We look after visitors in shopping malls and build our own field equipment. Shoppers ask staff the way all day. We need a two-wheeled guide robot, without arms, that greets people, hears and answers speech in a noisy hall, shows shops on a touch screen, carries a cup or small bag, and drives ahead of its guest to the door.

It works indoors on hard floors, among children who lean, hang and kick. Floors have sills and ramps. Attendants must be able to switch it off and push it aside. We will make ten a year, as a premium product: reliability and looks come before price. Our workshop is a sheet-metal and machining trade. Ten robots a year don't pay for an injection mould, and two fitters do all the assembly by hand.

| Need | Target or limit |
|---|---|
| Length, width, height | at most 950, 700, 1,650 mm |
| Mass | at most 90 kg |
| Tray | 2 kg, at 700 to 900 mm |
| Screen | at least 8 inches, its middle at 1,100 to 1,400 mm |
| Speed | 1.4 m/s |
| Running time | 4 h on a charge |
| Floor | 6 mm steps and 1 in 12 ramps, forwards and backing; holds on the ramp with power off |
| Stopping | latching emergency stop to ISO 13850; stops for anyone in its path, also when turning; neither may depend on the computer |
| Hands and feet | 200 N down on the tray's front edge, or on the body above a wheel; 150 N on a sensor at the back below 1 m; 300 N kick low at either end |
| Spills | a 0.3 l drink over the body must not reach electronics |
| Service | batteries, drives and their electronics change with head and upper body in place |

**Design reasoning**

**What the mall asks of the drive**

I plan on 77 kg (755 N), with the centre of mass over the axle and about 325 mm high. Both are estimates until a robot is weighed.

- Ramp: 755/12 = 63 N, or 7.5 N m at each 480 mm wheel.
- Braking at 1.5 m/s²: 77 × 1.5 = 115 N.
- A 6 mm step under a driven wheel that carries half the weight: 378 N × 53 mm = 20 N m.

**Standing up when the power goes**

| Question | Option | Numbers | Result |
|---|---|---|---|
| Stance | Balance on two wheels | Falls when the stop cuts the drives | Out |
| | Castors front and rear, both rigid | At a ramp's foot the front castor, 300 mm ahead, rises 25 mm and lifts the driven wheels | Out |
| | Rear rigid, front sprung | 34 mm of upward travel | Chosen |
| Drive | Motor in line with the axle | Two 143 mm motors need 286 mm; the chassis is 262 mm inside | Out |
| | One-stage belt, 24:1 | A 15 mm pulley needs a 360 mm partner; the rim is 324 mm inside | Out |
| | Parallel-shaft gears | One motor lies ahead of the axle, the other behind | Chosen |
| Body | Injection moulding | Ten a year | Out |
| | Vacuum forming | One forming tool a shell | Chosen |

The front castor's preload is 220 N. At 0.30 m it holds the robot back on its rear castor with 66 N m. A lean on the tray's front edge asks 200 × 0.278 = 56 N m. A stop down the ramp asks 77 × (1.5 + 0.82) × 0.325 = 58 N m, or about 64 with the tray loaded. Beyond 66 the robot nods onto the castor's stop.

The price is grip. Backing, with both castors swung round, the rear one carries 220 × 0.35/0.29 = 266 N, which leaves 269 N on the driven wheels. At a friction of 0.6 they push 161 N; lifting the rear castor over 6 mm takes 113 N. Backing onto the ramp uses 30 mm of the spring's travel and leaves an estimated 160 N on the driven wheels, still to be tested.

**From motor to tyre**

Each motor gives 1.27 N m rated and 3.8 peak. Through 18:72 and 17:102 teeth, 24:1 at 95%, the wheel gets 29 and 87 N m. At 1.4 m/s the wheel turns at 56 rpm and the motor at 1,340, under its 3,000.

The hardest-worked teeth are the second pinion's: 15.2 N m/11 mm = 1,380 N, or 1,380/(20 × 1.25 × 0.30) = 184 MPa in bending. Case-hardened 16MnCr5 bears about 300 MPa there, even as the load reverses.

The tyre's middle overhangs the main bearing by 53 mm. With the whole robot on one wheel, the 25 mm shaft sees 40 N m, or 26 MPa. The wheel's two bearings stand 58 mm apart, centre to centre.

Each motor has a spring-applied 0.7 N m brake. The ramp asks 63 × 0.24/2/24 = 0.31 N m.

**A low chassis and a stiff mast**

A folded 4 mm tub carries everything. Both batteries hang under it, 64 to 146 mm above the floor and so below the axle. Steel carriers hold castors and scanners. The unsprung rear castor may knock with an estimated 1.2 kN at a step: 1,200 × 60/(192 × 5²/6) = 90 MPa at the tongue's root, which runs into the cheeks in a 20 mm radius.

The mast is two 5 mm cheeks, 50 mm apart, with the wiring between them. Two folded arms carry the tray. Where they start to deepen toward the mast, at 22 mm, the lean gives 200 × 230/2/371 mm³ = 62 MPa.

**An egg that comes off its tool**

The upper shell ends at 262 mm, just above the egg's widest height of 240, so the dome has no undercut. The scanner slots lie on that seam. Skirts close the lower ends and two magnetic lids cover the deck. A tub round the mast's foot catches spills and drains them through two hoses.

| Pieces | Material | Process |
|---|---|---|
| Shells, skirts, lids, wheel discs, head shell, face | ABS, 3 mm | vacuum formed, routed |
| Tray | ABS, 12 mm | routed |
| Ledges, props, yokes, collars, head pads, face mount, grilles, screen case, bezel | PA12 | sintered |
| Chassis, lid, deck, mast, tray arms, hatches, brackets, shelf, hood, head carrier, castor pad, board guard, stop plate | 5052-H32 | laser; brake where folded |
| Motor boards, power board | FR4 | etched, reflowed |
| Gaskets | card | laser |
| Castor carriers | S355 | laser, brake |
| Gear cases, covers, camera post | 6061-T6 | milled |
| Motor bells, posts, spacers, camera stand | 6061-T6 | turned |
| Gears, input and middle shafts | 16MnCr5 | turned, hobbed, case-hardened, ground |
| Output shafts | 42CrMo4 | turned, milled, ground |
| Hubs | C45 | turned, broached |

Sintering suits the pieces that follow the egg: they need no tool. Forming asks for an even wall and routed edges. Folded parts keep their holes clear of the bends.

Bought in: wheels, castors, motors with brakes and encoders, couplings, bearings, seals, batteries, converters, computer, safety relay, safety scanners, cameras, screen, speakers and microphone.

**Stopping without the computer**

The stop button and both scanners act on a safety relay. The motor boards then brake at 1.5 m/s². A second later the contactor opens and the spring brakes apply. From 1.4 m/s braking takes 1.4²/(2 × 1.5) = 0.65 m; with reaction time I allow 0.8 m, inside a 1.1 m field.

**Wiring**

Motor and battery leads stay low. Head power, USB, audio and stop leads climb inside the mast through grommets. No lead crosses a moving joint. Leads to hatches and batteries have a loop, so that these can come out.

**Order of assembly**

1. Chassis, castors with scanners, and the chassis lid with its converters and relay.
2. Mast on the deck, deck on its posts, then power board and collars, these bedded in black silicone sealant where they meet each other and the mast.
3. Upper shell lowered over the mast; then tray and head, and sealant where the tray's arms and the front camera's lead enter the mast, and down both sides of its front strip below the tray.
4. Drives and motor boards through the wheel arches; wheels; batteries from below; skirts and lids.

Everything in step 4 comes out again without disturbing step 3.

**Against the brief**

| Target | Verdict |
|---|---|
| Size | Met: 851 × 604 × 1,485 of 950 × 700 × 1,650 mm, with the rear castor trailing |
| Mass | 77 kg estimated; to be weighed |
| Tray | Met: 2 kg, top at 795 mm, between 700 and 900 |
| Screen | Met: 192 × 120 mm visible, 8.9 inches where 8 are asked; middle at 1,256 mm, between 1,100 and 1,400 |
| Speed | Met: 1.4 m/s, set by the controller |
| Speech in a noisy hall | Shotgun microphone and two 5 W speakers; to be tried out in a busy mall |
| Running time | 760 Wh/180 W = 4.2 h; to be tested |
| Steps and ramps | Torque is ample: a step asks 20 N m and the ramp 7.5, of 87 at peak; grip when backing to be tested |
| Holding on the ramp | Met: 0.7 against 0.31 N m |
| Emergency stop | Latching, independent of the computer; but the red button stands on a dark cheek, where ISO 13850 asks for yellow, so it needs a yellow disc behind it; then to be tested to that standard |
| Anyone in its path | Missed in part: the scanners can't see beside the wheels, so turning on the spot and backing are held to 0.3 m/s. Safety sensors beside each wheel must stop it too, through a relay with more inputs; their reach is to be worked out |
| Lean on the tray | Met on the level: 56 of 66 N m, 62 MPa where the sheet yields at 130 or more; facing down a ramp the robot nods onto the castor's stop, and stays standing: about that castor its weight holds 755 × 0.23 = 174 N m, and the lean asks 200 × 0.14 = 28 |
| Lean above a wheel | Ribbed props carry it to the deck; to be tested |
| Sensor at the back | To be tested: about 64 MPa in its 4 mm bracket with the pull at the camera's middle. A pull at the camera's end also twists the bracket: 3 mm sheet would see about 200 MPa and bend, 4 mm sees 200 × 3²/4² = 113 MPa and yields at 130 or more |
| Kick | About 27 MPa in the rear yoke, the worse end, of the 45 or so that sintered PA12 bears; bond to be tested |
| Spill | To be tested: the tub's halves meet with a 0.4 mm gap; sealant closes it, the 1.5 mm at the mast's front and back, the 0.3 mm at each side of the mast's front strip below the tray, and the gaps where the tray's arms and the front camera's lead enter the mast, all of which would otherwise let a drink run down to the electronics |
| Service | Met for the drives, motor boards and batteries, with the robot on a stand; reaching the contactor and the brake resistor under the deck is to be tested |
| Pushing aside | Missed in part: a key switch frees the brakes only with the main switch on and the stop button out; switched off, the robot slides against them, 2 × 0.7 × 24/0.24 = 140 N plus friction. The key switch needs a small battery of its own, wired past the main switch and the motor boards; its size is to be worked out |
| Price | Not costed |

Two more weak spots remain. The lids have no lock, so a curious hand can reach the main switch and the reset button; the rear lid needs a latch with a key. There is no bumper, and the scanners look out at 262 mm, over a seated child's legs. No bumper yields by the 0.65 m that braking from 1.4 m/s takes, so each end needs safety sensors that see such legs ahead and stop the robot in time; their place is to be worked out.

None of these five changes is in the model that follows. The wheel-side sensors, the low-looking ones at the ends, the yellow disc and the lid's latch hold up its release; the brake battery must follow before delivery.

design.py (build123d, millimetres) builds the pieces and their assembly, and ends with product, the parts list, where each made piece names the folder of its shop programs. Its other words: bodies: what moves as one, the first standing still; joins: how the copies of a body hold; joints: a tree, each at 0 in the pose drawn; holds_by: the pair that keeps a setting, or hand, or load; couples: gears, screws, belts and cables; rolls: how it runs on the floor; cables: drawn only; order: each copy with the way it comes from, and how far; show: about six seconds of the product at work; along: threaded on before the wire is fixed; carries: the load of its use; yearly: how many are made in a year; spec: the ratings, loads, sizes and flows of such a product; drives: what moves each axis; tools: tool points with their payload. Part 1 of 4:

FILE: design.py
"""Mall guide robot: two driven wheels, two castors, a ball-shaped body, and a mast with tray, screen and cameras.

The origin is on the floor under the middle of the axle; +x is the robot's rear, -y its left side.
"""
import functools
import math

from build123d import *


UP = (Align.CENTER, Align.CENTER, Align.MIN)
DOWN = (Align.CENTER, Align.CENTER, Align.MAX)
SIDES = (-1, 1)
FRONT, REAR = -1, 1
CLEAR = {3: 3.4, 4: 4.5, 5: 5.5, 6: 6.6, 8: 9}  # clearance holes, ISO 273 medium
CLINCH_HOLE = {3: 4.2, 4: 5.4, 5: 6.4, 6: 8.7}  # for self-clinching nuts and standoffs
SINK_D = {5: 11.2}  # ISO 10642
WASHER_T = 1.6  # ISO 7089, M6 and M8
LOCK_WASHER = {8: (8.7, 16.6, 2.5), 20: (21.4, 39, 3.4)}  # wedge-locking pairs, wide series
TAP_DRILL = {3: 2.5, 4: 3.3, 5: 4.2, 6: 5, 8: 6.8}
PITCH = {3: 0.5, 4: 0.7, 5: 0.8, 6: 1, 8: 1.25}
CAMERA_THREAD, CAMERA_PITCH, CAMERA_HOLE = 6.35, 1.27, 7  # 1/4-20 UNC, ISO 1222

# ---- Wheels
TYRE_R, TYRE_W, TRACK = 240, 84, 520
AXLE_Z = TYRE_R
BEAD_R, RIM_R, RIM_W, RIM_T = 165, 176, 62, 3  # 13 inch rim
DISC_R, DISH_R, DISH_DEPTH, DISC_CROWN = 178, 80, 16, 2
MARKS, MARK_R0, MARK_R1, MARK_W = 10, 108, 162, 6  # routed through the formed disc, too narrow for a finger
DISC_WASHER = (6.4, 25, 1.5)
CASTOR_W, CASTOR_X, CASTOR_H = 36, 325, 185
CASTOR_TRAIL = {FRONT: 25, REAR: 35}  # the front one grows to 36 as its wheel rises
CASTOR_HOOD = (67, 4)  # radius and crown of the rear fork's cheeks, which cover the wheel's sides
CASTOR_D = {FRONT: 125, REAR: 150}  # the front wheel leaves room for its travel
CASTOR_PLATE, CASTOR_HOLES = (100, 85, 3), (80, 60)
# The rocker slopes down to the wheel: its lever grows as the spring winds up, which keeps the force nearly even, and the fork's nose stays 36 over the floor at the stop.
ROCKER_L, ROCKER_SLOPE, ROCKER_RANGE = 90, 30, (-3, 23)  # below 0 it follows a floor that falls away
SPRING_DRUM_R = 22  # round a torsion spring of 6 wire, 5.5 coils of 36, wound up from 47 to 70 degrees: 17 to 26 N m
ROCKER_STUD = (31, 8)  # the stops: how far from the pivot, and how thick
CASTOR_PAD_T = 5  # the sprung castor is this much taller than the rear one

# ---- Body: an egg, blunt end forward
NOSE, TAIL, BODY_HALF_H, BODY_HALF_W, BODY_TAPER = -416, 396, 378, 329, 0.24
WALL, SEAM, GLUE = 3, 2, 0.1
HEM_Z, ARCH_R = 48, 254
SLOT_Z, SLOT_H = 262, 24
SLOT_HALF = {FRONT: 232, REAR: 204}
NOTCH_TOP = 160
NOTCH = {FRONT: (66, 160), REAR: (78, 138)}  # half widths at the top and at the hem; the rear one lets the castor swing
LID = {FRONT: ((-32, 106), (-128, 204), (-334, 127), -368), REAR: ((149, 98), (210, 146), (294, 105), 323)}  # three corners, and x of the lower edge's middle
LID_BOW = {FRONT: 12, REAR: 3}  # of the long side seams
MAGNET_D, MAGNET_T = 8, 3  # a fingertip under a lid's upper edge peels it off
LAND, LAND_T = WALL + MAGNET_T + 0.2, 4.5  # what carries the lids lies this far under the skin
LEDGE_MAGNETS = {FRONT: (-318, 95), REAR: (284, 70)}
COLLAR_MAGNETS = {FRONT: (-52, 80), REAR: (166, 70)}
LEDGE_FOOT = {FRONT: (-285, 70), REAR: (255, 60)}
LEDGE_BOND = (-10, 2)  # heights, from the deck's top, between which a ledge is bonded to the shell
LIP = 10  # of the arch props, under the lids' side seams
PROP_X, PROP_INSIDE, PROP_RIBS, PROP_T = (-140, 222), 126, (-128, -45, 35, 120, 205), 4
PROP_SOLE, PROP_SCREW = (18, 6), (-104, 157)
WELL, WELL_X, WELL_HALF_W, WELL_T = 22, (-64, 190), (122, 116), 3  # the tub round the mast's foot lies this far under the skin, which leaves room for a finger under each lid
DRAIN_AT, DRAIN_HOSE, SPOUT_Z = (180, 106), (8, 11), 470  # at the tub's lowest corners
YOKE_SCREW_X, YOKE_SCREW_Y, YOKE_HALF_W, YOKE_H, YOKE_BEAM = (265, 325), 83, 155, 36, 14
YOKE_WEB_Y, YOKE_WEB_X, YOKE_WEB_Z = 140, 305, 80  # beside the castor's notch a web reaches down the skirt to this height

# ---- Mast
MAST_INSIDE, CHEEK_T, STRIP_T = 50, 5, 2
MAST_HALF = MAST_INSIDE / 2 + CHEEK_T
MAST_ARC = {FRONT: (-1010, 1160, 1120), REAR: (-1070, 905, 1252)}  # centre x, centre z and radius of each edge
STRIP_Z = {FRONT: (555, 1030), REAR: (530, 1010)}
SPACER_D, SPACER_THREAD = 16, (5, 13)
SPACER_Z = {FRONT: (572, 670, 900, 1012), REAR: (600, 792, 950)}  # the rear strip's screws lie between collar and head, so that it comes off alone
BRACKET_NUT_Z, REAR_BRACKET_W, REAR_BRACKET_T = 774, 44, 4  # the rear camera bracket's second screw, width and thickness; at 3 thick a pull at the camera's end would bend it
WINDOW_Z, WINDOW = 966, 34
STRIP_WAY = {FRONT: 761, REAR: 738}  # heights at which the lower cameras' leads leave the mast
MAST_TOP, FOOT_X, FOOT_W = 1300, (-70, 115), 42
FOOT_BOLTS = [(x, MAST_HALF + 27) for x in (-52, 22, 96)]
STOP_AT, STOP_D, STOP_COLLAR = (150, 885), 16, 20
STOP_PLATE, STOP_SCREWS = (30, 62, 3), [(0, side * 22) for side in SIDES]  # behind the cheek, which is too thick for the button
COLLAR_BOLTS = [(20, 548), (90, 535)]
SOCKET_AT, SOCKET_THREAD, SOCKET_DEPTH = (20, 628), (16, 1.5), 19  # for the charger, low on the right cheek, so that the lids stay on
GUSSETS, GUSSET_H, GUSSET_W = (75, 98, 121), 34, 32
TRAY_Z, TRAY_T, TRAY_EDGE, TRAY_X, TRAY_WIDEST, TRAY_HALF_W = 783, 12, 5, (-278, 42), -85, 155
ARM_SCREWS, TONGUE_SCREWS = [(x, y) for x in (-155, -10) for y in (-42, 42)], [(-155, y) for y in (-8, 8)]
TRAY_SCREWS, TRAY_INSERT = ARM_SCREWS + TONGUE_SCREWS, (5, 9)
ARM_FLANGE_X, ARM_FLANGE_Y = (-172, 12), 52
ARM_T, ARM_DEPTH, ARM_KNEE, ARM_FOOT_Z = 3, 22, -48, 700
ARM_BOLTS = [(48, 728), (62, 764), (118, 728), (128, 764)]

# ---- Cameras and microphone
CAMERA = (34, 166, 24)
CAMERA_TILT, BRACKET_T = 20, 2
CAMERA_AT = {FRONT: (-205, 761), REAR: (220, 727)}
TOP_CAMERA_X, STAND_H = -88, 23
SHELF_X, SHELF_HALF_W, SHELF_Z, SHELF_LIP, SHELF_T = (-120, 12), 82, 1438, 14, 2
HOOD_X, HOOD_Z, HOOD_HALF_W, HOOD_T = (-142, 30), 1388, 40, 1.5
HOOD_SCREWS = [(x, y) for x in (-104, -4) for y in (-62, 62)]
MIC_TIP, MIC_L, MIC_D, MIC_TILT = (-200, 1419), 440, 20, 9
MIC_CLAMP, POST_HALF_W = 222, 15  # along the microphone from its tip
POST_BOLTS = [(80, 1262), (72, 1286)]
POST_SCREWS = [(-30, 0), (-6, 0)]
POST_FOOT_TOP, POST_CORNER, POST_THREADS, MIC_BORE = 1298, 6.5, {5: 13, 4: 10}, 20.5  # its inner corners take a 12 mm cutter; depths of its threads

# ---- Head: each row is a height, x of the back and of the face on the centre line, and how far the face comes forward 200 to the side
HEAD_ROWS = [(940, 190, 92, 0), (990, 190, 91, 0), (1040, 186, 89, 8), (1090, 176, 84, 52), (1140, 162, 74, 82), (1190, 144, 63, 102),
             (1240, 121, 51, 118), (1290, 93, 38, 127), (1340, 59, 24, 124), (1390, 19, 9, 118)]
HEAD_WRAP, HEAD_SIDE = 170, 200  # the back comes 170 forward at 200 to the side
HEAD_OUTLINE = [(0, 966), (55, 973), (100, 999), (135, 1040), (167, 1095), (190, 1156), (205, 1220), (207, 1265), (190, 1305), (155, 1328), (100, 1346), (0, 1358)]
FACE_OUTLINE = [(0, 1011), (70, 1017), (118, 1036), (161, 1095), (185, 1156), (201, 1220), (203, 1264), (186, 1302), (152, 1324), (98, 1342), (0, 1354)]
SPEAKER_Y, SPEAKER_Z, GRILLE_D = 80, 1115, 62
SPEAKER_W, SPEAKER_HOLES, SPEAKER_FLANGE = 66, 54, 2
CARRIER_X, CARRIER_TILT, CARRIER_T = 92, 11, 4
CARRIER_SPACERS = (-40, 95)  # along the carrier, from the speakers
PAD_SCREWS = [(62, 70), (62, 130), (92, 85)]
FACE_WINGS, SHELL_WINGS = [(1200, 184), (1270, 184)], [(1170, 180), (1235, 194)]  # height and reach of the ribs that stiffen the rims
WING_DEPTH, WING_T, WING_FLANGE, FACE_SPINE = 26, 6, 28, (31, 1075)  # the spines lie between face and carrier, down to this height
MOUNT_Z, NECK = 1250, (64, 44)
MOUNT_SCREWS = [(-16, 146), (16, 146)]
SCREEN_WAY, SPEAKER_WAY = 134, (124, 1125)  # cable holes in carrier and cheeks
TABLET_AT, TABLET_TILT = (-108, 1256), 27
NECK_END, STUB_END, NECK_WALL = 38, 0, 3  # x at which the screen's neck and the stub inside it end
NECK_SCREWS = [(14, y) for y in (-12, 12)]
BEZEL, SCREEN, TABLET = (230, 152, 4), (192, 120), (206, 132, 9)
CASE_DEPTH = 14
FOAM, FOAM_GAP, FOAM_Y = (180, 10, 2), 1.4, 55  # two strips press the screen against the bezel
BEZEL_SCREWS, BEZEL_RIB = (219, 110), (219, 142, 5)  # the rib's middle line and height
BEZEL_HOLE = 3.8  # for M3, with room for the scatter of two sintered pieces from corner to corner

# ---- Chassis
CHASSIS_HALF_L, CHASSIS_HALF_W, CHASSIS_Z, CHASSIS_TOP, CHASSIS_T, CHASSIS_FLANGE = 205, 135, 146, 336, 4, 34
LID_T, POST_D, POST_THREAD, DECK_T, DECK_HALF_W = 3, 20, (8, 19), 5, 166
POST_H = 70  # room over the power board for its tallest plug and its thickest lead's bend
LID_TOP = CHASSIS_TOP + LID_T
DECK_Z = LID_TOP + POST_H
DECK_TOP = DECK_Z + DECK_T
CARRIER_Z, CASTOR_CARRIER_T = CASTOR_H + CASTOR_PAD_T, 5
CARRIER_TOP = CARRIER_Z + CASTOR_CARRIER_T
CARRIER_BOLTS = [(188, 226), (188, 298)]
CARRIER_PINS, CARRIER_PIN = [(188, 242), (188, 282)], (6, 10)  # spring pins set each carrier's height and pitch, and take the castor's shocks
CARRIER_PLAY = 0.4  # a side between carrier and chassis, for the bends and the powder coat
CARRIER_START, CARRIER_KNEE, CARRIER_END = 172, 300, 378
CARRIER_TONGUE_Y, CARRIER_ROOT_R = 96, 20  # the carrier's tongue bends at every sill: it runs into the cheeks in a radius
LID_SCREWS = [(x, side * 156) for x in (-190, -65, 65, 190) for side in SIDES]
POSTS = [(i * 150, j * 120) for i in SIDES for j in SIDES]
BATTERY, BATTERY_X, BATTERY_HOLES, BATTERY_PLUG, BATTERY_GRIP = (190, 357, 82), 100, (110, 210), (24, 40, 16), 70
SCANNER_X, SCANNER_Z, SCANNER_HOLES, SCANNER_FOOT = 340, 215, (30, 56), 57
SCANNER, SCANNER_WINDOW = (80, 80, 86), (34, 72)  # its size, and the heights between which it looks out
CLIP_X, CLIP_D, CLIP_W, CLIP_T, CLIP_GRIP, CLIP_REACH = 258, 5, 10, 1.2, 2.6, 10.5
STANDOFF, BOARD_T = 12, 1.6
MOTOR_BOARD, MOTOR_BOARD_HOLES = (76, 110), (66, 100)
HATCH, HATCH_X, HATCH_SCREWS = (88, 144, 3), -131, (60, 130)  # behind each wheel; the motor board comes out on it
POWER_BOARD, POWER_BOARD_X, POWER_BOARD_HOLES = (160, 110), 178, [(x, y) for x in (-75, 0, 75) for y in (-50, 50)]
GUARD, GUARD_SCREWS, GUARD_WINDOW = (124, 192, 2), (80, 181), (116, 168)  # over the power board and its fuses, under the rear lid
COMPUTER_WINDOW_X, COMPUTER_WINDOW = -165, (140, 156)
MOTOR_PLUGS = dict(supply=(-28, 30), signal=(-31, -25), phases=(28, 26), encoder=(31, -25), inertial=(10, -48), brake=(30, -41))
POWER_PLUGS = dict(right_supply=(66, 36), right_signal=(70, 17), contactor=(66, -4), batteries=(66, -32), left_supply=(-66, -36), left_signal=(-70, -17), converter_5=(-66, 10),
                   resistor=(-68, 30), charge=(51, 47), converter_12=(32, 45), rear_gauge=(13, 47), front_gauge=(-13, 47), amplifier=(-28, 47), fan=(-40, 47),
                   converter_24=(16, -45), hub=(-14, -47), computer=(-33, -47), release=(-36, -33), reset=(-22, -35), stop=(39, 5), thermostat=(-34, 38))
FUSES = dict(drive=(51, -19), equipment=(37, -40), charge_1=(24, -22), charge_2=(10, -22), resistor=(-52, 35))
# Flanged boxes: body, place, turn and screw holes
IMU = dict(size=(24, 30, 14), at=[(-70, 65, 0)], holes=[(0, -21), (0, 21)], screw=3)
CONVERTER = dict(size=(88, 56, 36), at=[(-70, -118, 0), (-70, 118, 0), (60, -118, 0)], holes=[(-50, 0), (50, 0)])
CONTACTOR = dict(size=(44, 44, 44), at=[(60, 118, 90)], holes=[(0, -29), (0, 29)])
RELAY = dict(size=(99, 114, 45), at=[(-150, 0, 0)], holes=[(0, -64), (0, 64)])
RESISTOR = dict(size=(66, 28, 24), at=[(-45, -64, 0)], holes=[(-39, 0), (39, 0)])
THERMOSTAT, THERMOSTAT_EAR = (15, 11, 20), 0.6  # half-inch disc type, on the resistor's back: diameter, height, and height over its tabs
THERMOSTAT_SCREWS, THERMOSTAT_THREAD = [(side * 12, 0) for side in SIDES], 6.5
LID_BOXES = (CONVERTER, CONTACTOR, RELAY, RESISTOR)
COMPUTER = dict(size=(180, 180, 52), at=[(-175, 0, 0)], holes=[(i * 70, j * 97) for i in SIDES for j in SIDES])
HUB = dict(size=(90, 44, 24), at=[(45, -116, 0)], holes=[(-51, 0), (51, 0)])
AMPLIFIER = dict(size=(90, 44, 28), at=[(45, 116, 0)], holes=[(-51, 0), (51, 0)])
FLANGE_T = 2
FAN_AT, FAN_W, FAN_T, FAN_HOLES = (-50, 16), 60, 15, 50  # under the chassis lid; it blows the chassis' air up past converters and computer
SWITCH_AT, SWITCH_PLATE, SWITCH_BODY, SWITCH_HOLES, SWITCH_HOLE, SWITCH_TURN = (210, 122), (48, 5), (43, 49), 36, 10, 60
BUTTONS = {"Reset button": (200, -122), "Brake release": (228, -122)}  # across from the main switch, under the rear lid
BUTTON_D, BUTTON_HEAD, BUTTON_CAP, BUTTON_THREAD, BUTTON_DEPTH, BUTTON_TRAVEL = 16, (18, 2), 12, 15, 33, 2.5
BUTTON_NUT, BUTTON_PANEL = (18, 3), 2
RELEASE_FLATS, RELEASE_TURN, KEYHOLE = 15, 45, (1.8, 7, 4.5)  # the brake release is a key switch, which two flats keep from turning in the deck
LID_WAYS, DECK_WAYS, WAY_D = [(40, -62), (40, 62), (70, 0), (-70, 68)], [(20, 0), (-66, -122), (-66, 122)], 32
MAST_WAY, SHELF_WAY, CARRIER_WAY, SMALL_WAY_D = (40, 470), (-52, 32), (240, 228), 16

# ---- Drive: z runs outward from the chassis wall, x from the axle to the motor
HELIX, PRESSURE_ANGLE, BACKLASH = 15, 20, 0.08
FIRST = dict(module=1, pinion=18, wheel=72, middle=30, pinion_w=16, wheel_w=14)
SECOND = dict(module=1.25, pinion=17, wheel=102, middle=50, pinion_w=26, wheel_w=20)
RATIO = FIRST["wheel"] / FIRST["pinion"] * SECOND["wheel"] / SECOND["pinion"]
MIDDLE_X = SECOND["module"] * (SECOND["pinion"] + SECOND["wheel"]) / 2 / math.cos(math.radians(HELIX))
INPUT_X = MIDDLE_X + FIRST["module"] * (FIRST["pinion"] + FIRST["wheel"]) / 2 / math.cos(math.radians(HELIX))
CASE_R, CASE_ROOM = [(0, 84), (INPUT_X, 46)], [(0, 70.5), (MIDDLE_X, 42), (INPUT_X, 20)]
CASE_FLOOR, CASE_H, GASKET_T, COVER_T, BOSS_D, BOSS_H = 20, 64, 0.5, 16, 66, 30
COVER_Z = CASE_H + GASKET_T
BOLT_R = 77
BEARINGS = {"6001": (12, 28, 8), "6002": (15, 32, 9), "6004": (20, 42, 12), "6205": (25, 52, 15)}
SEAL_RING = (25, 30, 17)  # a needle bearing's hardened inner ring: the output seal runs on it, and the hub is clamped against it
INPUT_SEAL, OUTPUT_SEAL, INPUT_SEAL_Z = (11, 22, 7), (30, 42, 7), 4  # DIN 3760
END_CAP, ANVIL_WAY = (22, 7), 16  # an anvil backs the middle shaft through the case's floor while its second bearing is pressed on; a sealing cap then closes the way
KEYS = {"input": (3, 3, 10, 1.8, 1.4), "middle": (5, 5, 12, 3, 2.3), "output": (8, 7, 20, 4, 3.3), "hub": (8, 7, 25, 4, 3.3)}  # DIN 6885: b, h, l, depth in shaft and hub
COUPLING_SEAT, MIDDLE_SEAT, OUTPUT_SEAT, HUB_SEAT = 10, 17, 26, 25
PRESS, K5, SLIP = 0.03, 0.01, 0.02  # mean grip of the gears' seats and of the bearings' (k5), and play of the hub's; the bearings' outer rings slide in H7 bores
LEAD = 0.5  # lead-in of bores and seats
SHIM_T, SHIM_BORES = 0.5, {"6001": 20, "6002": 22, "6004": 30}  # DIN 988, under the case's bearings; picked from 0.2 to 0.8 for the end float
END_FLOAT = 0.2  # the gasket settles by up to half of it
COVER_THREAD, MOTOR_THREAD = 12, 11  # depths of the M5 threads in the case
HUB_THREAD, DISC_THREAD = (20, 1.5), (6, 12)  # the hub's nut: diameter and pitch; the disc's screw: diameter and depth
INPUT_END, HUB_L, SHAFT_END = -15, 30, 142
SEAL_RING_Z = COVER_Z + BEARINGS["6205"][2]
HUB_Z = SEAL_RING_Z + SEAL_RING[2]
HUB_BOSS, HUB_FLANGE, HUB_PILOT, WHEEL_PCD, RIM_WEB = 44, (110, 10), 50, 88, 6
BELL_D, BELL_L, BELL_SPIGOT = 82, 55, (56, 2)
MOTOR_W, MOTOR_L, MOTOR_FLANGE, MOTOR_PILOT, MOTOR_PCD, MOTOR_SHAFT = 60, 143, 7, 50, 70, (14, 30)
MOTOR_RATED, MOTOR_PEAK, GEAR_EFFICIENCY = 1.27, 3.8, 0.95
MOTOR_SOCKETS = dict(phases=(68, 40), brake=(100, 36), encoder=(130, 37))  # behind the flange, and from the axis
BRAKE = 0.7  # N m; holding the robot on a 1 in 12 ramp takes 0.31, and with the power off the two brakes stop it at 2 m/s2
COUPLING_D, COUPLING_HUB, COUPLING_GAP = 30, 13, 10


# ======== Helpers

def polar(r, degrees, about=(0, 0)):
    return about[0] + r * math.cos(math.radians(degrees)), about[1] + r * math.sin(math.radians(degrees))


def both_sides(half):
    """A closed outline from its half, mirrored in the first coordinate."""
    return [*half, *[(-a, b) for a, b in reversed(half) if a]]


def grid(dx, dy, about=(0, 0)):
    return [(about[0] + i * dx / 2, about[1] + j * dy / 2) for i in SIDES for j in SIDES]


def sheet_section(points, t, r):
    """The section of sheet t thick, bent to inner radius r, along the corners of its middle line."""
    corners = [Vector(*p) for p in points]
    ways = [(b - a).normalized() for a, b in zip(corners, corners[1:])]
    lefts = [Vector(-w.Y, w.X) for w in ways]
    mitres = [lefts[0], *[(a + b) / (1 + a.dot(b)) for a, b in zip(lefts, lefts[1:])], lefts[-1]]
    turns = [0, *[a.cross(b).Z for a, b in zip(ways, ways[1:])], 0]
    outline = [(c + m * side * t / 2, (r if turn * side > 0 else r + t) if turn else 0) for side in (1, -1) for c, m, turn in list(zip(corners, mitres, turns))[::side]]
    face = Face(Wire.make_polygon([c for c, _ in outline]))
    for corner, radius in outline:
        if radius:
            face = face.fillet_2d(radius, [face.vertices().sort_by_distance(corner)[0]])
    return face


def blind_thread(d, depth):
    """A tapped hole below z = 0: the thread, and the tap drill's way two pitches further."""
    core = TAP_DRILL[d] / 2
    return turned([(0, 0), (d / 2, 0), (d / 2, -depth), (core, -depth), (core, -depth - 2 * PITCH[d]), (0, -depth - 2 * PITCH[d] - 0.6 * core)])


def turned(profile):
    """A solid of revolution about z from its (radius, z) corners."""
    return Solid.revolve(Face(Wire.make_polygon([(r, 0, z) for r, z in profile])), 360, Axis.Z)


# ======== Body shells

def under_skin(x, y, z):
    """How far a point lies inside the body's skin, and the skin's normal there."""
    a = (TAIL - NOSE) / 2
    u, v, w = (x - (TAIL + NOSE) / 2) / a, y / BODY_HALF_W, (z - AXLE_Z) / BODY_HALF_H
    normal = ((BODY_TAPER + 2 * u - 3 * BODY_TAPER * u * u) / a, 2 * v / BODY_HALF_W, 2 * w / BODY_HALF_H)
    return ((1 - u * u) * (1 - BODY_TAPER * u) - v * v - w * w) / math.hypot(*normal), normal


def skin_point(start, way, inset):
    """Where a line from inside the body meets the surface that lies inset under the skin."""
    near, far = 0, 470
    for _ in range(36):
        step = (near + far) / 2
        point = [s + step * w for s, w in zip(start, way)]
        near, far = (step, far) if under_skin(*point)[0] > inset else (near, step)
    return Vector(*point)


@functools.cache
def egg(inset=0):
    """The body between the wheels, lofted through seventeen side sections."""
    sections = []
    for k in range(-8, 9):
        middle = (-40, BODY_HALF_W * math.sin(math.radians(7.5 * k)), AXLE_Z)
        points = [skin_point(middle, (math.sin(a * math.pi / 12), 0, -math.cos(a * math.pi / 12)), inset) for a in range(24)]
        sections.append(Wire([Edge.make_spline(points, periodic=True, parameters=list(range(25)))]))
    return Solid.make_loft(sections)


def magnet_seat(x, y):
    """The plane in which a lid's magnet meets the one under it; z points out of the body."""
    point = skin_point((x, y, AXLE_Z), (0, 0, 1), WALL + GLUE + MAGNET_T)
    return Plane(point, z_dir=under_skin(*point)[1])


def seam_edges(end):
    """A lid's seams with the upper shell, seen from above."""
    top, corner, low, middle = LID[end]
    bow = ((corner[0] + low[0]) / 2, (corner[1] + low[1]) / 2 + LID_BOW[end])
    half = [Edge.make_line(top, corner), Edge.make_three_point_arc(corner, bow, low)]
    return [*half, *[edge.mirror(Plane.XZ) for edge in half], Edge.make_three_point_arc(low, (middle, 0), (low[0], -low[1]))]


def lid_outline(end, grow):
    x, y = LID[end][0]
    with BuildSketch(mode=Mode.PRIVATE) as outline:
        with BuildLine():
            add(seam_edges(end))
            Line((x, y), (x, -y))
        make_face()
        offset(amount=grow, kind=Kind.INTERSECTION)
        fillet(outline.vertices(), 6 + grow)
    return outline.sketch


def top_opening():
    """What the two lids and the mast take out of the upper shell."""
    with BuildSketch(mode=Mode.PRIVATE) as outline:
        with BuildLine():
            add([*seam_edges(FRONT), *seam_edges(REAR)])
            for side in SIDES:
                Line(*[(LID[end][0][0], side * LID[end][0][1]) for end in SIDES])
        make_face()
        fillet(outline.vertices(), 6)
    return outline.sketch


def slot_outline(end):
    with BuildSketch(mode=Mode.PRIVATE) as outline:
        with Locations((0, SLOT_Z)):
            SlotOverall(2 * SLOT_HALF[end], SLOT_H)
    return outline.sketch


def scanner_slot(end):
    return extrude(Plane.YZ * slot_outline(end), amount=500, dir=(end, 0, 0), mode=Mode.PRIVATE)


def wheel_arch():
    return Solid.make_cylinder(ARCH_R, 800, Plane((0, -400, AXLE_Z), z_dir=(0, 1, 0)))


def notch_outline(end):
    top, hem = NOTCH[end]
    below = hem + (hem - top) * 20 / (NOTCH_TOP - HEM_Z)
    with BuildSketch(mode=Mode.PRIVATE) as outline:
        Polygon(*both_sides([(below, HEM_Z - 20), (top, NOTCH_TOP)]), align=None)
        fillet(outline.vertices().group_by(Axis.Y)[-1], 10)
    return outline.sketch


def make_upper_shell():
    with BuildPart() as shell:
        with BuildSketch(Plane.XY.offset(SLOT_Z + SEAM / 4)):
            Rectangle(900, 700)
        extrude(amount=400)
        add(egg(), mode=Mode.INTERSECT)
        add(egg(WALL), mode=Mode.SUBTRACT)
        add(wheel_arch(), mode=Mode.SUBTRACT)
        extrude(top_opening(), amount=700, dir=(0, 0, 1), mode=Mode.SUBTRACT)
        add([scanner_slot(end) for end in SIDES], mode=Mode.SUBTRACT)
    return shell.part


def skirt(end):
    with BuildPart() as shell:
        with BuildSketch(Plane.XY.offset(HEM_Z)):
            with Locations((end * 300, 0)):
                Rectangle(300, 700)
        extrude(amount=SLOT_Z - SEAM / 4 - HEM_Z)
        add(egg(), mode=Mode.INTERSECT)
        add(egg(WALL), mode=Mode.SUBTRACT)
        add([wheel_arch(), scanner_slot(end)], mode=Mode.SUBTRACT)
        extrude(Plane.YZ * notch_outline(end), amount=500, dir=(end, 0, 0), mode=Mode.SUBTRACT)
    return shell.part


def make_front_skirt():
    return skirt(FRONT)


def make_rear_skirt():
    return skirt(REAR)


def lid(end):
    with BuildPart() as shell:
        extrude(Pos(0, 0, DECK_TOP) * lid_outline(end, -SEAM), amount=300, dir=(0, 0, 1))
        add(egg(), mode=Mode.INTERSECT)
        add(egg(WALL), mode=Mode.SUBTRACT)
    return shell.part


def make_front_lid():
    return lid(FRONT)


def make_rear_lid():
    return lid(REAR)


def ledge(end):
    # Bonded under a lid's lower seam, it carries the lid's magnets and stands the upper shell on the deck
    half = LID[end][2][1] - 5
    foot_x, foot_y = LEDGE_FOOT[end]
    magnet_x, magnet_y = LEDGE_MAGNETS[end]
    bond_from, bond_to = (DECK_TOP + z for z in LEDGE_BOND)
    with BuildPart() as room:  # above the bond it steps back for the lid's magnets
        with BuildSketch(Plane.XY.offset(bond_to)):
            Rectangle(900, 700)
        extrude(amount=150)
        add(egg(LAND), mode=Mode.SUBTRACT)
    with BuildPart() as part:
        with BuildSketch(Plane.XY.offset(bond_from)):  # lining
            with Locations((magnet_x + end * 50, 0)):
                Rectangle(122, 2 * half)
        extrude(amount=150)
        add(egg(LAND + LAND_T), mode=Mode.SUBTRACT)
        with BuildSketch(Plane.XY.offset(DECK_TOP)):  # sole
            with Locations((foot_x + end * 55, 0)):
                Rectangle(134, 2 * foot_y + 30)
        extrude(amount=6)
        with BuildSketch(*[Plane.XZ.offset(side * (foot_y - 18) - 2) for side in SIDES]):  # ribs
            Polygon((foot_x - end * 8, DECK_TOP), (foot_x + end * 120, DECK_TOP), (magnet_x - end * 8, DECK_TOP + 110), align=None)
        extrude(amount=4, dir=(0, -1, 0))
        add(egg(WALL + GLUE), mode=Mode.INTERSECT)
        add(room.part, mode=Mode.SUBTRACT)
        with Locations(*[magnet_seat(magnet_x, side * magnet_y) for side in SIDES]):
            Cylinder(MAGNET_D / 2 + GLUE, 2 * MAGNET_T, mode=Mode.SUBTRACT)
        with Locations(*[(foot_x, side * foot_y, DECK_TOP) for side in SIDES]):
            Cylinder(CLEAR[4] / 2, 14, mode=Mode.SUBTRACT)
    return part.part


def make_front_ledge():
    return ledge(FRONT)


def make_rear_ledge():
    return ledge(REAR)


def arch_prop(side):
    # Bonded under the shell over a wheel, it stands on the deck's edge; its rim is a lip under the lids' side corners
    (x0, x1), (sole_w, sole_t), edge, far = PROP_X, PROP_SOLE, DECK_HALF_W + 0.3, TRACK / 2 + 30
    with BuildPart() as part:
        with BuildSketch(Plane.XY.offset(DECK_TOP + sole_t)):  # lining
            with Locations(((x0 + x1) / 2, side * (PROP_INSIDE + far) / 2)):
                Rectangle(x1 - x0, far - PROP_INSIDE)
            add(offset(top_opening(), -SEAM - LIP, kind=Kind.INTERSECTION, mode=Mode.PRIVATE), mode=Mode.SUBTRACT)
        extrude(amount=220)
        add(egg(WALL + PROP_T), mode=Mode.SUBTRACT)
        with BuildSketch(*[Plane.YZ.offset(x) for x in PROP_RIBS]):
            Polygon(*[(side * y, DECK_TOP + z) for y, z in ((DECK_HALF_W - sole_w, 0), (edge + PROP_T, 0), (far, 100), (far, 220), (DECK_HALF_W - sole_w, 220))[::side]], align=None)
        extrude(amount=PROP_T / 2, both=True)
        with BuildSketch(Plane.YZ.offset(PROP_RIBS[0] - PROP_T)):  # sole, hooked over the deck's edge
            section = ((DECK_HALF_W - sole_w, 0), (edge, 0), (edge + 0.7, -DECK_T), (edge + PROP_T + 1, -DECK_T), (edge + PROP_T + 1, sole_t), (DECK_HALF_W - sole_w, sole_t))
            Polygon(*[(side * y, DECK_TOP + z) for y, z in section[::side]], align=None)
        extrude(amount=PROP_RIBS[-1] - PROP_RIBS[0] + 2 * PROP_T)
        add(egg(WALL + GLUE), mode=Mode.INTERSECT)
        with Locations(Plane((0, side * (TRACK / 2 - TYRE_W / 2 - ARCH_R + TYRE_R), AXLE_Z), z_dir=(0, side, 0))):  # room for the tyre
            Cylinder(ARCH_R + 2, 2 * TYRE_W, align=UP, mode=Mode.SUBTRACT)
        with Locations((PROP_SCREW[0], side * PROP_SCREW[1], DECK_TOP + sole_t)):
            Hole(CLEAR[4] / 2, sole_t)
    return part.part


def make_left_arch_prop():
    return arch_prop(-1)


def make_right_arch_prop():
    return arch_prop(1)


def yoke(end):
    # Bonded inside a skirt. Webs, cross beams and two long beams lead a kick at the hem to four screws, which go in from below
    (inner_x, outer_x), top = YOKE_SCREW_X, CARRIER_TOP + YOKE_H
    toe_x = abs(skin_point((0, YOKE_WEB_Y, YOKE_WEB_Z), (end, 0, 0), WALL).X) - 10
    with BuildPart() as part:
        with BuildSketch(Plane.YZ):  # lining
            with Locations((0, top)):
                Rectangle(2 * YOKE_HALF_W, YOKE_H, align=(Align.CENTER, Align.MAX))
            with Locations(*[(side * YOKE_WEB_Y, top) for side in SIDES]):
                Rectangle(2 * (YOKE_HALF_W - YOKE_WEB_Y), top - YOKE_WEB_Z, align=(Align.CENTER, Align.MAX))
        extrude(amount=450, dir=(end, 0, 0))
        add(egg(WALL + 4), mode=Mode.SUBTRACT)
        with BuildSketch(Plane.XY.offset(CARRIER_TOP)):  # sole, open for the scanner and the castor's bolts
            with Locations((end * (YOKE_WEB_X + 60), 0)):
                Rectangle(120, 2 * YOKE_WEB_Y)
            with Locations((end * CASTOR_X, 0)):
                RectangleRounded(104, 2 * YOKE_SCREW_Y - 20, 24, mode=Mode.SUBTRACT)
        extrude(amount=6)
        with BuildSketch(*[Plane.XZ.offset(side * YOKE_SCREW_Y) for side in SIDES]):  # long beams
            Polygon(*[(end * x, z) for x, z in ((inner_x - 10, CARRIER_TOP), (450, CARRIER_TOP), (450, top), (YOKE_WEB_X, top), (inner_x - 10, CARRIER_TOP + 18))[::end]], align=None)
        extrude(amount=YOKE_BEAM / 2, both=True)
        with Locations(*[(end * (YOKE_WEB_X + YOKE_BEAM / 2), side * (YOKE_SCREW_Y + YOKE_WEB_Y) / 2, CARRIER_TOP) for side in SIDES]):  # cross beams
            Box(YOKE_BEAM, YOKE_WEB_Y - YOKE_SCREW_Y, YOKE_H, align=UP)
        with BuildSketch(*[Plane.XZ.offset(side * YOKE_WEB_Y) for side in SIDES]):  # webs
            Polygon(*[(end * x, z) for x, z in ((toe_x, YOKE_WEB_Z), (450, YOKE_WEB_Z), (450, top), (YOKE_WEB_X, top), (YOKE_WEB_X, CARRIER_TOP))[::end]], align=None)
        extrude(amount=3, both=True)
        add(egg(WALL + GLUE), mode=Mode.INTERSECT)
        extrude(Plane.YZ * offset(notch_outline(end), 2, mode=Mode.PRIVATE), amount=500, dir=(end, 0, 0), mode=Mode.SUBTRACT)
        with Locations(*[(end * x, side * YOKE_SCREW_Y, CARRIER_TOP) for x in (inner_x, outer_x) for side in SIDES]):  # for inserts
            Cylinder(6 / 2, 13, align=UP, mode=Mode.SUBTRACT)
    return part.part


def make_front_yoke():
    return yoke(FRONT)


def make_rear_yoke():
    return yoke(REAR)


# ======== Mast

def mast_point(end, z, inset=0):
    """x and z of the place that lies inset inside the mast's front or rear edge at height z."""
    x0, z0, r = MAST_ARC[end]
    return polar(r - end * inset, math.degrees(math.asin((z - z0) / r)), (x0, z0))


def mast_frame(end, z, inset=0):
    """A plane there whose z points out of the mast and whose x runs across it."""
    (x, h), (x0, z0, _) = mast_point(end, z, inset), MAST_ARC[end]
    return Plane((x, 0, h), x_dir=(0, 1, 0), z_dir=(end * (x - x0), 0, end * (h - z0)))


CARRIER_PLANE = Plane((CARRIER_X, 0, SPEAKER_Z), x_dir=(0, -1, 0), z_dir=(-math.cos(math.radians(CARRIER_TILT)), 0, -math.sin(math.radians(CARRIER_TILT))))
SPACER_FRAMES = [*[mast_frame(end, z, STRIP_T + SPACER_D / 2) for end in SIDES for z in SPACER_Z[end]],
                 *[Plane(CARRIER_PLANE.from_local_coords((0, v, -CARRIER_T - SPACER_D / 2)), x_dir=(0, 1, 0), z_dir=CARRIER_PLANE.z_dir) for v in CARRIER_SPACERS]]
SPACERS = [(p.origin.X, p.origin.Z) for p in SPACER_FRAMES]
STOP_BOLTS = [(STOP_AT[0] + x, STOP_AT[1] + z) for x, z in STOP_SCREWS]
SOCKET_SEAT = Plane((SOCKET_AT[0], MAST_HALF, SOCKET_AT[1]), z_dir=(0, 1, 0)).location


def cheek(side):
    behind_carrier = [CARRIER_PLANE.from_local_coords((0, v, -CARRIER_T)) for v in (-62, (MAST_TOP - SPEAKER_Z) / math.cos(math.radians(CARRIER_TILT)))]
    low, top = [(p.X, p.Z) for p in behind_carrier]
    foot_z = DECK_TOP + 30
    with BuildPart() as blank:  # the plate with its foot bent outward
        middle = side * (MAST_HALF - CHEEK_T / 2)
        section = sheet_section([(middle, MAST_TOP + 20), (middle, DECK_TOP + CHEEK_T / 2), (side * (MAST_HALF + FOOT_W), DECK_TOP + CHEEK_T / 2)], CHEEK_T, 8)
        extrude(Plane.YZ * section, amount=250, both=True)
    with BuildPart() as part:
        with BuildSketch(Plane.XZ):
            with BuildLine():
                Polyline(mast_point(FRONT, 540), (FOOT_X[0], foot_z + 70), (FOOT_X[0], DECK_TOP - 1), (FOOT_X[1], DECK_TOP - 1), (FOOT_X[1], foot_z), mast_point(REAR, 520))
                ThreePointArc(*[mast_point(REAR, z) for z in (520, 760, 990)])
                ThreePointArc(mast_point(REAR, 990), (150, 1140), (top[0] + 19, top[1]))
                Polyline((top[0] + 19, top[1]), top, low, mast_point(FRONT, 1035))
                ThreePointArc(*[mast_point(FRONT, z) for z in (1035, 780, 540)])
            make_face()
        extrude(amount=100, both=True)
        add(blank.part, mode=Mode.INTERSECT)
        with Locations(*[Plane((x, side * MAST_HALF, z), z_dir=(0, side, 0)) for x, z in [*SPACERS, *ARM_BOLTS, *POST_BOLTS, *(STOP_BOLTS if side > 0 else [])]]):
            CounterSinkHole(CLEAR[5] / 2, SINK_D[5] / 2, CHEEK_T, 90)
        with Locations(*[Plane((x, side * MAST_HALF, z), z_dir=(0, side, 0)) for x, z in COLLAR_BOLTS]):
            Hole(5 / 2, CHEEK_T)
        with Locations(*[(x, side * y, DECK_TOP + CHEEK_T) for x, y in FOOT_BOLTS]):
            Hole(CLEAR[8] / 2, CHEEK_T)
        if side > 0:
            with Locations(Plane((STOP_AT[0], MAST_HALF, STOP_AT[1]), z_dir=(0, 1, 0))):
                Hole(STOP_COLLAR / 2 + 1, CHEEK_T)
            with Locations(SOCKET_SEAT):
                Hole(SOCKET_THREAD[0] / 2, CHEEK_T)
        for (x, z), d in ((SPEAKER_WAY, SMALL_WAY_D), (MAST_WAY, WAY_D)):
            with Locations(Plane((x, side * MAST_HALF, z), z_dir=(0, side, 0))):
                Hole(d / 2, CHEEK_T)
    return part.part


def make_left_cheek():
    return cheek(-1)


def make_right_cheek():
    return cheek(1)


def make_stop_plate():
    with BuildPart() as plate:
        with BuildSketch():
            RectangleRounded(*STOP_PLATE[:2], 5)
            Circle(STOP_D / 2 + 0.1, mode=Mode.SUBTRACT)
            with Locations(*STOP_SCREWS):
                Circle(CLINCH_HOLE[5] / 2, mode=Mode.SUBTRACT)
        extrude(amount=-STOP_PLATE[2])
    return plate.part


STRIP_W, STRIP_CORNER = MAST_INSIDE - 0.6, 2
ARM_NOTCH = (ARM_FOOT_Z - 4, TRAY_Z + 2, ARM_T + 4)  # from, to and depth: where the tray arm passes the front strip


def strip_cuts(end):
    """The strip's openings as height, place across, width and length."""
    z0, z1, depth = ARM_NOTCH
    notches = [((z0 + z1) / 2, side * STRIP_W / 2, 2 * depth, math.dist(mast_point(end, z0), mast_point(end, z1))) for side in SIDES]
    return [(WINDOW_Z, 0, WINDOW, WINDOW), *notches] if end == FRONT else []


def mast_strip(end):
    z0, z1 = STRIP_Z[end]
    with BuildPart() as part:
        with BuildSketch(Plane.XZ):
            with BuildLine():
                for inset in (0, STRIP_T):
                    ThreePointArc(*[mast_point(end, z, inset) for z in (z0, (z0 + z1) / 2, z1)])
                for z in (z0, z1):
                    Line(mast_point(end, z), mast_point(end, z, STRIP_T))
            make_face()
        extrude(amount=STRIP_W / 2, both=True)
        with Locations(*[mast_frame(end, z) for z in (*SPACER_Z[end], *([BRACKET_NUT_Z] if end == REAR else []))]):
            Cylinder(CLEAR[4] / 2, 10, mode=Mode.SUBTRACT)
        with Locations(mast_frame(end, STRIP_WAY[end])):
            Cylinder(SMALL_WAY_D / 2, 10, mode=Mode.SUBTRACT)
        for z, y, width, length in strip_cuts(end):
            with BuildSketch(mast_frame(end, z)):
                with Locations((y, 0)):
                    RectangleRounded(width, length, STRIP_CORNER)
            extrude(amount=8, both=True, mode=Mode.SUBTRACT)
    return part.part


def make_front_strip():
    return mast_strip(FRONT)


def make_rear_strip():
    return mast_strip(REAR)


def make_mast_spacer():
    # Tapped M5 at both ends and M4 across
    with BuildPart() as part:
        Cylinder(SPACER_D / 2, MAST_INSIDE, rotation=(0, 90, 0))
        chamfer(part.edges().filter_by(GeomType.CIRCLE), 0.5)
        with Locations(*[Plane((side * MAST_INSIDE / 2, 0, 0), z_dir=(side, 0, 0)) for side in SIDES]):
            add(blind_thread(*SPACER_THREAD), mode=Mode.SUBTRACT)
        Cylinder(4 / 2, SPACER_D + 2, mode=Mode.SUBTRACT)
    return part.part


def collar(side):
    """Half of the black tub round the mast's foot, with its gussets. Its rim closes under the lids, its bosses carry their upper magnets, and it drains at its rear corner."""
    (x0, x1), (y0, y1), (bore, _) = WELL_X, WELL_HALF_W, DRAIN_HOSE
    seats, drain = [magnet_seat(x, side * y) for x, y in COLLAR_MAGNETS.values()], (DRAIN_AT[0], side * DRAIN_AT[1])
    with BuildPart() as hollow:
        with BuildSketch(Plane.XY.offset(SPOUT_Z)):
            Polygon(*[(x, side * y) for x, y in ((x0 + WELL_T, -1), (x1 - WELL_T, -1), (x1 - WELL_T, y1 - WELL_T), (x0 + WELL_T, y0 - WELL_T))[::side]], align=None)
        extrude(amount=170)
        add(egg(WELL), mode=Mode.SUBTRACT)
    with BuildPart() as part:
        with BuildSketch(Plane.XY.offset(SPOUT_Z)):
            Polygon(*[(x, side * y) for x, y in ((x0, 0.2), (x1, 0.2), (x1, y1), (x0, y0))[::side]], align=None)
        extrude(amount=170)
        add(egg(WELL + LAND_T), mode=Mode.SUBTRACT)
        with BuildSketch(Plane.XZ.offset(-side * MAST_HALF)):  # web on the cheek
            Polygon((0, 538), (110, 521), (110, 640), (0, 640), align=None)
        extrude(amount=4, dir=(0, side, 0))
        with Locations((*drain, SPOUT_Z)):  # spout
            Cylinder(bore / 2 + 0.3, 50, align=UP)
        add(egg(WALL + 0.5), mode=Mode.INTERSECT)
        add(hollow.part, mode=Mode.SUBTRACT)
        with Locations((*drain, SPOUT_Z)):
            Cylinder(bore / 2 - 1, 50, align=UP, mode=Mode.SUBTRACT)
        with Locations(*[seat.offset(-GLUE) for seat in seats]):
            Cylinder(MAGNET_D / 2 + 2.5, WELL + 2 - LAND, align=DOWN)
        for x in GUSSETS:
            foot, (inner, outer) = skin_point((x, MAST_HALF + GUSSET_W, AXLE_Z), (0, 0, 1), LAND + 2).Z, [skin_point((x, y, AXLE_Z), (0, 0, 1), WELL + 2).Z for y in (MAST_HALF, MAST_HALF + GUSSET_W)]
            with BuildSketch(Plane.YZ.offset(x)):
                Polygon(*[(side * (MAST_HALF + y), z) for y, z in ((0, inner), (GUSSET_W, outer), (GUSSET_W, foot), (2, foot + GUSSET_H), (0, foot + GUSSET_H))[::side]], align=None)
            extrude(amount=2, both=True)
        with BuildSketch(Plane.XZ):  # the mast's way
            Polygon(*[mast_point(end, z, -1.5) for end in SIDES for z in (520, 560, 600, 640)[::end]], align=None)
        extrude(amount=MAST_HALF, both=True, mode=Mode.SUBTRACT)
        with Locations(*seats):
            Cylinder(MAGNET_D / 2 + GLUE, 2 * MAGNET_T, mode=Mode.SUBTRACT)
        with Locations(*[Plane((x, side * MAST_HALF, z), z_dir=(0, side, 0)) for x, z in COLLAR_BOLTS]):
            Cylinder(CLEAR[5] / 2, 10, mode=Mode.SUBTRACT)
    return part.part


def make_left_collar():
    return collar(-1)


def make_right_collar():
    return collar(1)


def make_drain_hose():
    # From a collar's spout over the deck's edge, along +y; it drips on the floor between chassis and tyre
    (bore, outside), out = DRAIN_HOSE, DECK_HALF_W + 16 - DRAIN_AT[1]
    corners = [(0, SPOUT_Z + 12), (0, SPOUT_Z - 22), (out, DECK_TOP + 14), (out, CHASSIS_TOP - 20)]
    with BuildPart() as hose:
        with BuildLine(Plane.YZ) as path:
            FilletPolyline(*corners, radius=2 * outside)
        with BuildSketch(Plane.XY.offset(corners[0][1])):
            Circle(outside / 2)
            Circle(bore / 2, mode=Mode.SUBTRACT)
        sweep(path=path.line)
    return hose.part


# ======== Tray and the two lower cameras

def camera_frame(end):
    """The face of a lower camera that has its thread; z points up from it, and the camera looks along -x."""
    (x, z), tilt = CAMERA_AT[end], math.radians(CAMERA_TILT)
    up = Vector(end * math.sin(tilt), 0, math.cos(tilt))
    return Plane(Vector(x, 0, z) + up * CAMERA[2] / 2, x_dir=(-end * math.cos(tilt), 0, math.sin(tilt)), z_dir=up)


def tray_outline():
    (x0, x1), w = TRAY_X, TRAY_HALF_W
    with BuildSketch(mode=Mode.PRIVATE) as outline:
        with BuildLine():
            EllipticalCenterArc((TRAY_WIDEST, 0), TRAY_WIDEST - x0, w, start_angle=90, arc_size=180)
            EllipticalCenterArc((TRAY_WIDEST, 0), x1 - TRAY_WIDEST, w, start_angle=-90, arc_size=180)
        make_face()
    return outline.sketch


def make_tray():
    with BuildPart() as tray:
        extrude(tray_outline(), amount=TRAY_T, dir=(0, 0, 1))
        fillet(tray.edges().filter_by(Plane.XY), TRAY_EDGE)
        with Locations(*TRAY_SCREWS):  # for heat-set inserts
            Cylinder(TRAY_INSERT[0] / 2, TRAY_INSERT[1], align=UP, mode=Mode.SUBTRACT)
    return tray.part


def tray_arm(side):
    """An angle whose flange lies under the tray and whose web reaches between the cheeks."""
    web, top, (start, flange_end) = side * (MAST_INSIDE - ARM_T) / 2, TRAY_Z - ARM_T / 2, ARM_FLANGE_X
    with BuildPart() as angle:
        extrude(Plane.YZ * sheet_section([(web, ARM_FOOT_Z), (web, top), (side * ARM_FLANGE_Y, top)], ARM_T, ARM_T), amount=250, both=True)
    with BuildPart() as arm:
        with BuildSketch(Plane.XZ):
            Polygon((start, TRAY_Z + 1), (start, TRAY_Z - ARM_DEPTH + 4), (ARM_KNEE, TRAY_Z - ARM_DEPTH), (12, ARM_FOOT_Z + 2), (52, ARM_FOOT_Z + 2), (128, ARM_FOOT_Z + 16),
                    (142, TRAY_Z - 8), (flange_end, TRAY_Z - 8), (flange_end, TRAY_Z + 1), align=None)
        extrude(amount=ARM_FLANGE_Y, both=True)
        add(angle.part, mode=Mode.INTERSECT)
        with Locations(*[(x, y, TRAY_Z) for x, y in ARM_SCREWS]):
            Hole(CLEAR[4] / 2, ARM_T)
        with Locations(*[Plane((x, 0, z), z_dir=(0, 1, 0)) for x, z in ARM_BOLTS]):
            Cylinder(CLINCH_HOLE[5] / 2, 2 * MAST_HALF, mode=Mode.SUBTRACT)
    return arm.part


def make_left_tray_arm():
    return tray_arm(-1)


def make_right_tray_arm():
    return tray_arm(1)


def make_front_camera_bracket():
    """A tongue under the tray, from which the front camera hangs."""
    frame, top = camera_frame(FRONT), TRAY_Z - ARM_T / 2
    tip, back = frame.from_local_coords((-16, 0, ARM_T / 2)), frame.x_dir
    bend_x = tip.X + back.X * (top - tip.Z) / back.Z
    with BuildPart() as bracket:
        extrude(Plane.XZ * sheet_section([(tip.X, tip.Z), (bend_x, top), (TONGUE_SCREWS[0][0] + 10, top)], ARM_T, ARM_T), amount=17, both=True)
        with Locations(frame):
            Cylinder(CAMERA_HOLE / 2, 8, mode=Mode.SUBTRACT)
        with Locations(*[(x, y, TRAY_Z) for x, y in TONGUE_SCREWS]):
            Hole(CLEAR[4] / 2, ARM_T)
    return bracket.part


BRACKET_SEATS = [mast_frame(REAR, z, -REAR_BRACKET_T - 0.03) for z in (BRACKET_NUT_Z, SPACER_Z[REAR][1])]

def make_rear_camera_bracket():
    """An angle on the mast's back, under which the rear camera hangs."""
    frame, seat, t = camera_frame(REAR), mast_frame(REAR, (BRACKET_NUT_Z + SPACER_Z[REAR][1]) / 2, -REAR_BRACKET_T / 2), REAR_BRACKET_T
    tip = frame.from_local_coords((-14, 0, t / 2))
    upward = Vector(-seat.z_dir.Z, 0, seat.z_dir.X)
    corner = tip + frame.x_dir * ((seat.origin - tip).dot(seat.z_dir) / frame.x_dir.dot(seat.z_dir))
    top = seat.origin + upward * 17
    with BuildPart() as bracket:
        extrude(Plane.XZ * sheet_section([(p.X, p.Z) for p in (top, corner, tip)], t, t), amount=REAR_BRACKET_W / 2, both=True)
        with Locations(frame):
            Cylinder(CAMERA_HOLE / 2, 10, mode=Mode.SUBTRACT)
        with Locations(*[Plane(screw.origin, z_dir=seat.z_dir) for screw in BRACKET_SEATS]):
            Hole(CLEAR[4] / 2, t + 0.5)
    return bracket.part


# ======== Head

@functools.cache
def head_body(face, inset=0):
    """All that lies in front of the head's back (or its face); inset moves that surface forward, square to itself."""
    sections, half = [], HEAD_SIDE + 30
    for k, (z, back, front, dish) in enumerate(HEAD_ROWS):
        before, after = HEAD_ROWS[max(k - 1, 0)], HEAD_ROWS[min(k + 1, len(HEAD_ROWS) - 1)]
        x, wrap = (front, dish) if face else (back, HEAD_WRAP)
        lean = (after[1 + face] - before[1 + face]) / (after[0] - before[0])
        side_lean = lean - face * (after[3] - before[3]) / (after[0] - before[0])
        middle = x - inset * math.hypot(1, lean)
        beside = x - wrap - inset * math.hypot(1, side_lean, 2 * wrap / HEAD_SIDE)
        edge = middle - (middle - beside) * (half / HEAD_SIDE) ** 2
        curve = Edge.make_bezier((edge, -half, z), (2 * middle - edge, 0, z), (edge, half, z))
        sections.append(Wire([curve, *Wire.make_polygon([(edge, half, z), (-260, half, z), (-260, -half, z), (edge, -half, z)], close=False).edges()]))
    return Solid.make_loft(sections)


def shield(half):
    """A smooth outline through the points of its half."""
    points = both_sides(half)
    whole = Edge.make_spline([Vector(*p) for p in points[3:] + points[:3]], periodic=True)
    return Face(Wire([whole.trim(k / 4, (k + 1) / 4) for k in range(4)]))


def head_outline():
    return shield(HEAD_OUTLINE)


def face_outline():
    with BuildSketch(mode=Mode.PRIVATE) as outline:
        add(shield(FACE_OUTLINE))
        with Locations(*[(side * SPEAKER_Y, SPEAKER_Z) for side in SIDES]):
            Circle(GRILLE_D / 2 + 0.7, mode=Mode.SUBTRACT)
        with Locations((0, MOUNT_Z)):
            RectangleRounded(NECK[0] - 4, NECK[1] - 4, 7, mode=Mode.SUBTRACT)
    return outline.sketch


def make_head_shell():
    with BuildPart() as shell:
        extrude(Plane.YZ.offset(-150) * head_outline(), amount=360, dir=(1, 0, 0))
        add(head_body(False), mode=Mode.INTERSECT)
        add(head_body(False, WALL), mode=Mode.SUBTRACT)
    return shell.part


def make_face_panel():
    with BuildPart() as panel:
        extrude(Plane.YZ.offset(-150) * face_outline(), amount=360, dir=(1, 0, 0))
        add(head_body(True, -WALL), mode=Mode.INTERSECT)
        add(head_body(True), mode=Mode.SUBTRACT)
    return panel.part


SPEAKER_SCREWS = [p for side in SIDES for p in grid(SPEAKER_HOLES, SPEAKER_HOLES, (side * SPEAKER_Y, 0))]


def carrier_outline():
    with BuildSketch(mode=Mode.PRIVATE) as outline:
        Polygon(*both_sides([(40, -58), (117, -36), (117, 36), (102, 62), (102, 92), (76, 118), (76, 160)]), align=None)
    return outline.sketch


def make_head_carrier():
    # Plate on the mast that carries speakers, shell, face and screen
    with BuildPart() as plate:
        with BuildSketch():
            add(carrier_outline())
            with Locations(*[(side * SPEAKER_Y, 0) for side in SIDES]):
                Circle(28, mode=Mode.SUBTRACT)
            with Locations((0, 30)):
                RectangleRounded(36, 60, 8, mode=Mode.SUBTRACT)
            with Locations((0, SCREEN_WAY)):
                Circle(SMALL_WAY_D / 2, mode=Mode.SUBTRACT)
            with Locations(*[(0, v) for v in CARRIER_SPACERS], *[(side * u, v) for u, v in PAD_SCREWS for side in SIDES]):
                Circle(CLEAR[4] / 2, mode=Mode.SUBTRACT)
            with Locations(*SPEAKER_SCREWS):
                Circle(3 / 2, mode=Mode.SUBTRACT)
            with Locations(*MOUNT_SCREWS):
                Circle(4 / 2, mode=Mode.SUBTRACT)
        extrude(amount=-CARRIER_T)
    return plate.part


def wings(rows, y0, side, height):
    """Level bands across the head, one for each (height, reach), from y0 out to one side."""
    with BuildPart(mode=Mode.PRIVATE) as bands:
        for z, reach in rows:
            with Locations((0, side * (y0 + reach) / 2, z)):
                Box(400, reach - y0, height)
    return bands.part


def wing_end(z, y):
    """The plane, square to the head's shell, at which a rib ends; its z points to the rim."""
    point, normal = head_body(False, WALL + GLUE).find_intersection_points(Axis((HEAD_SIDE, y, z), (-1, 0, 0)))[0]
    return Plane(point, z_dir=normal.cross(Vector(0, y, 0)).cross(normal))


def head_pad(side):
    # Bonded inside the head shell; three bosses with inserts reach the carrier, and two ribs run out to the rim
    back, bosses = CARRIER_PLANE.offset(-CARRIER_T), [(-side * u, v) for u, v in PAD_SCREWS]
    (u0, v0), (_, v1), (u1, _) = PAD_SCREWS
    with BuildPart() as ribs:
        add(wings(SHELL_WINGS, u0 - 10, side, WING_T))
        add([head_body(False, WING_DEPTH), head_body(True, -WALL - 1)], mode=Mode.SUBTRACT)
        extrude(back.offset(-0.5) * offset(carrier_outline(), 2, mode=Mode.PRIVATE), amount=200, dir=(-1, 0, 0), mode=Mode.SUBTRACT)
    with BuildPart() as pad:
        with BuildSketch(back):
            with Locations((-side * (u0 + u1 - 8) / 2, (v0 + v1) / 2)):
                RectangleRounded(u1 - u0 + 36, v1 - v0 + 40, 10)
        extrude(amount=90, both=True)
        add(wings(SHELL_WINGS, u0 - 10, side, WING_FLANGE))
        add(head_body(False, WALL + 3.5), mode=Mode.SUBTRACT)
        add(ribs.part)
        with BuildSketch(back):
            with Locations(*bosses):
                Circle(7)
            with Locations((-side * u0, (v0 + v1) / 2)):
                Rectangle(4, v1 - v0)
            with Locations((-side * u1, v0 + 1)):
                Rectangle(4, 35)
        extrude(amount=-80)
        add(head_body(False, WALL + GLUE), mode=Mode.INTERSECT)
        with Locations(*[wing_end(z, side * (reach - 1)) for z, reach in SHELL_WINGS]):
            Cylinder(WING_FLANGE, WING_DEPTH, align=UP, mode=Mode.SUBTRACT)
        with BuildSketch(back):
            with Locations(*bosses):
                Circle(5 / 2)
        extrude(amount=-11, mode=Mode.SUBTRACT)
    return pad.part


def make_left_head_pad():
    return head_pad(-1)


def make_right_head_pad():
    return head_pad(1)


def grille(side):
    """A cup over a speaker, whose pierced floor lies flush in the face."""
    seat = CARRIER_PLANE.offset(SPEAKER_FLANGE)
    mouth = Plane((0, side * SPEAKER_Y, SPEAKER_Z), x_dir=(0, 1, 0), z_dir=(1, 0, 0))
    with BuildPart() as room:
        with BuildSketch(mouth):
            Circle(GRILLE_D / 2 - 2)
        extrude(amount=130)
        add(head_body(True, -2.5), mode=Mode.SUBTRACT)
    with BuildPart() as cup:
        with BuildSketch(mouth):
            Circle(GRILLE_D / 2)
        extrude(amount=130)
        split(bisect_by=seat, keep=Keep.TOP)
        add(head_body(True, -0.5), mode=Mode.SUBTRACT)
        with BuildSketch(seat):  # flange
            with Locations((-side * SPEAKER_Y, 0)):
                RectangleRounded(SPEAKER_W, SPEAKER_W, 6)
                with GridLocations(SPEAKER_HOLES, SPEAKER_HOLES, 2, 2):
                    Circle(CLEAR[3] / 2, mode=Mode.SUBTRACT)
        extrude(amount=2)
        add(room.part, mode=Mode.SUBTRACT)
        with BuildSketch(mouth):
            for radius, count in ((11, 10), (18, 16), (25, 22)):
                with PolarLocations(radius, count):
                    Circle(2)
        extrude(amount=130, mode=Mode.SUBTRACT)
    return cup.part


def make_left_grille():
    return grille(-1)


def make_right_grille():
    return grille(1)


NECK_PLANE = Plane((0, 0, MOUNT_Z), x_dir=(0, -1, 0), z_dir=(-1, 0, 0))
TABLET_PLANE = Plane((TABLET_AT[0], 0, TABLET_AT[1]), x_dir=(0, -1, 0), z_dir=(-math.cos(math.radians(TABLET_TILT)), 0, math.sin(math.radians(TABLET_TILT))))
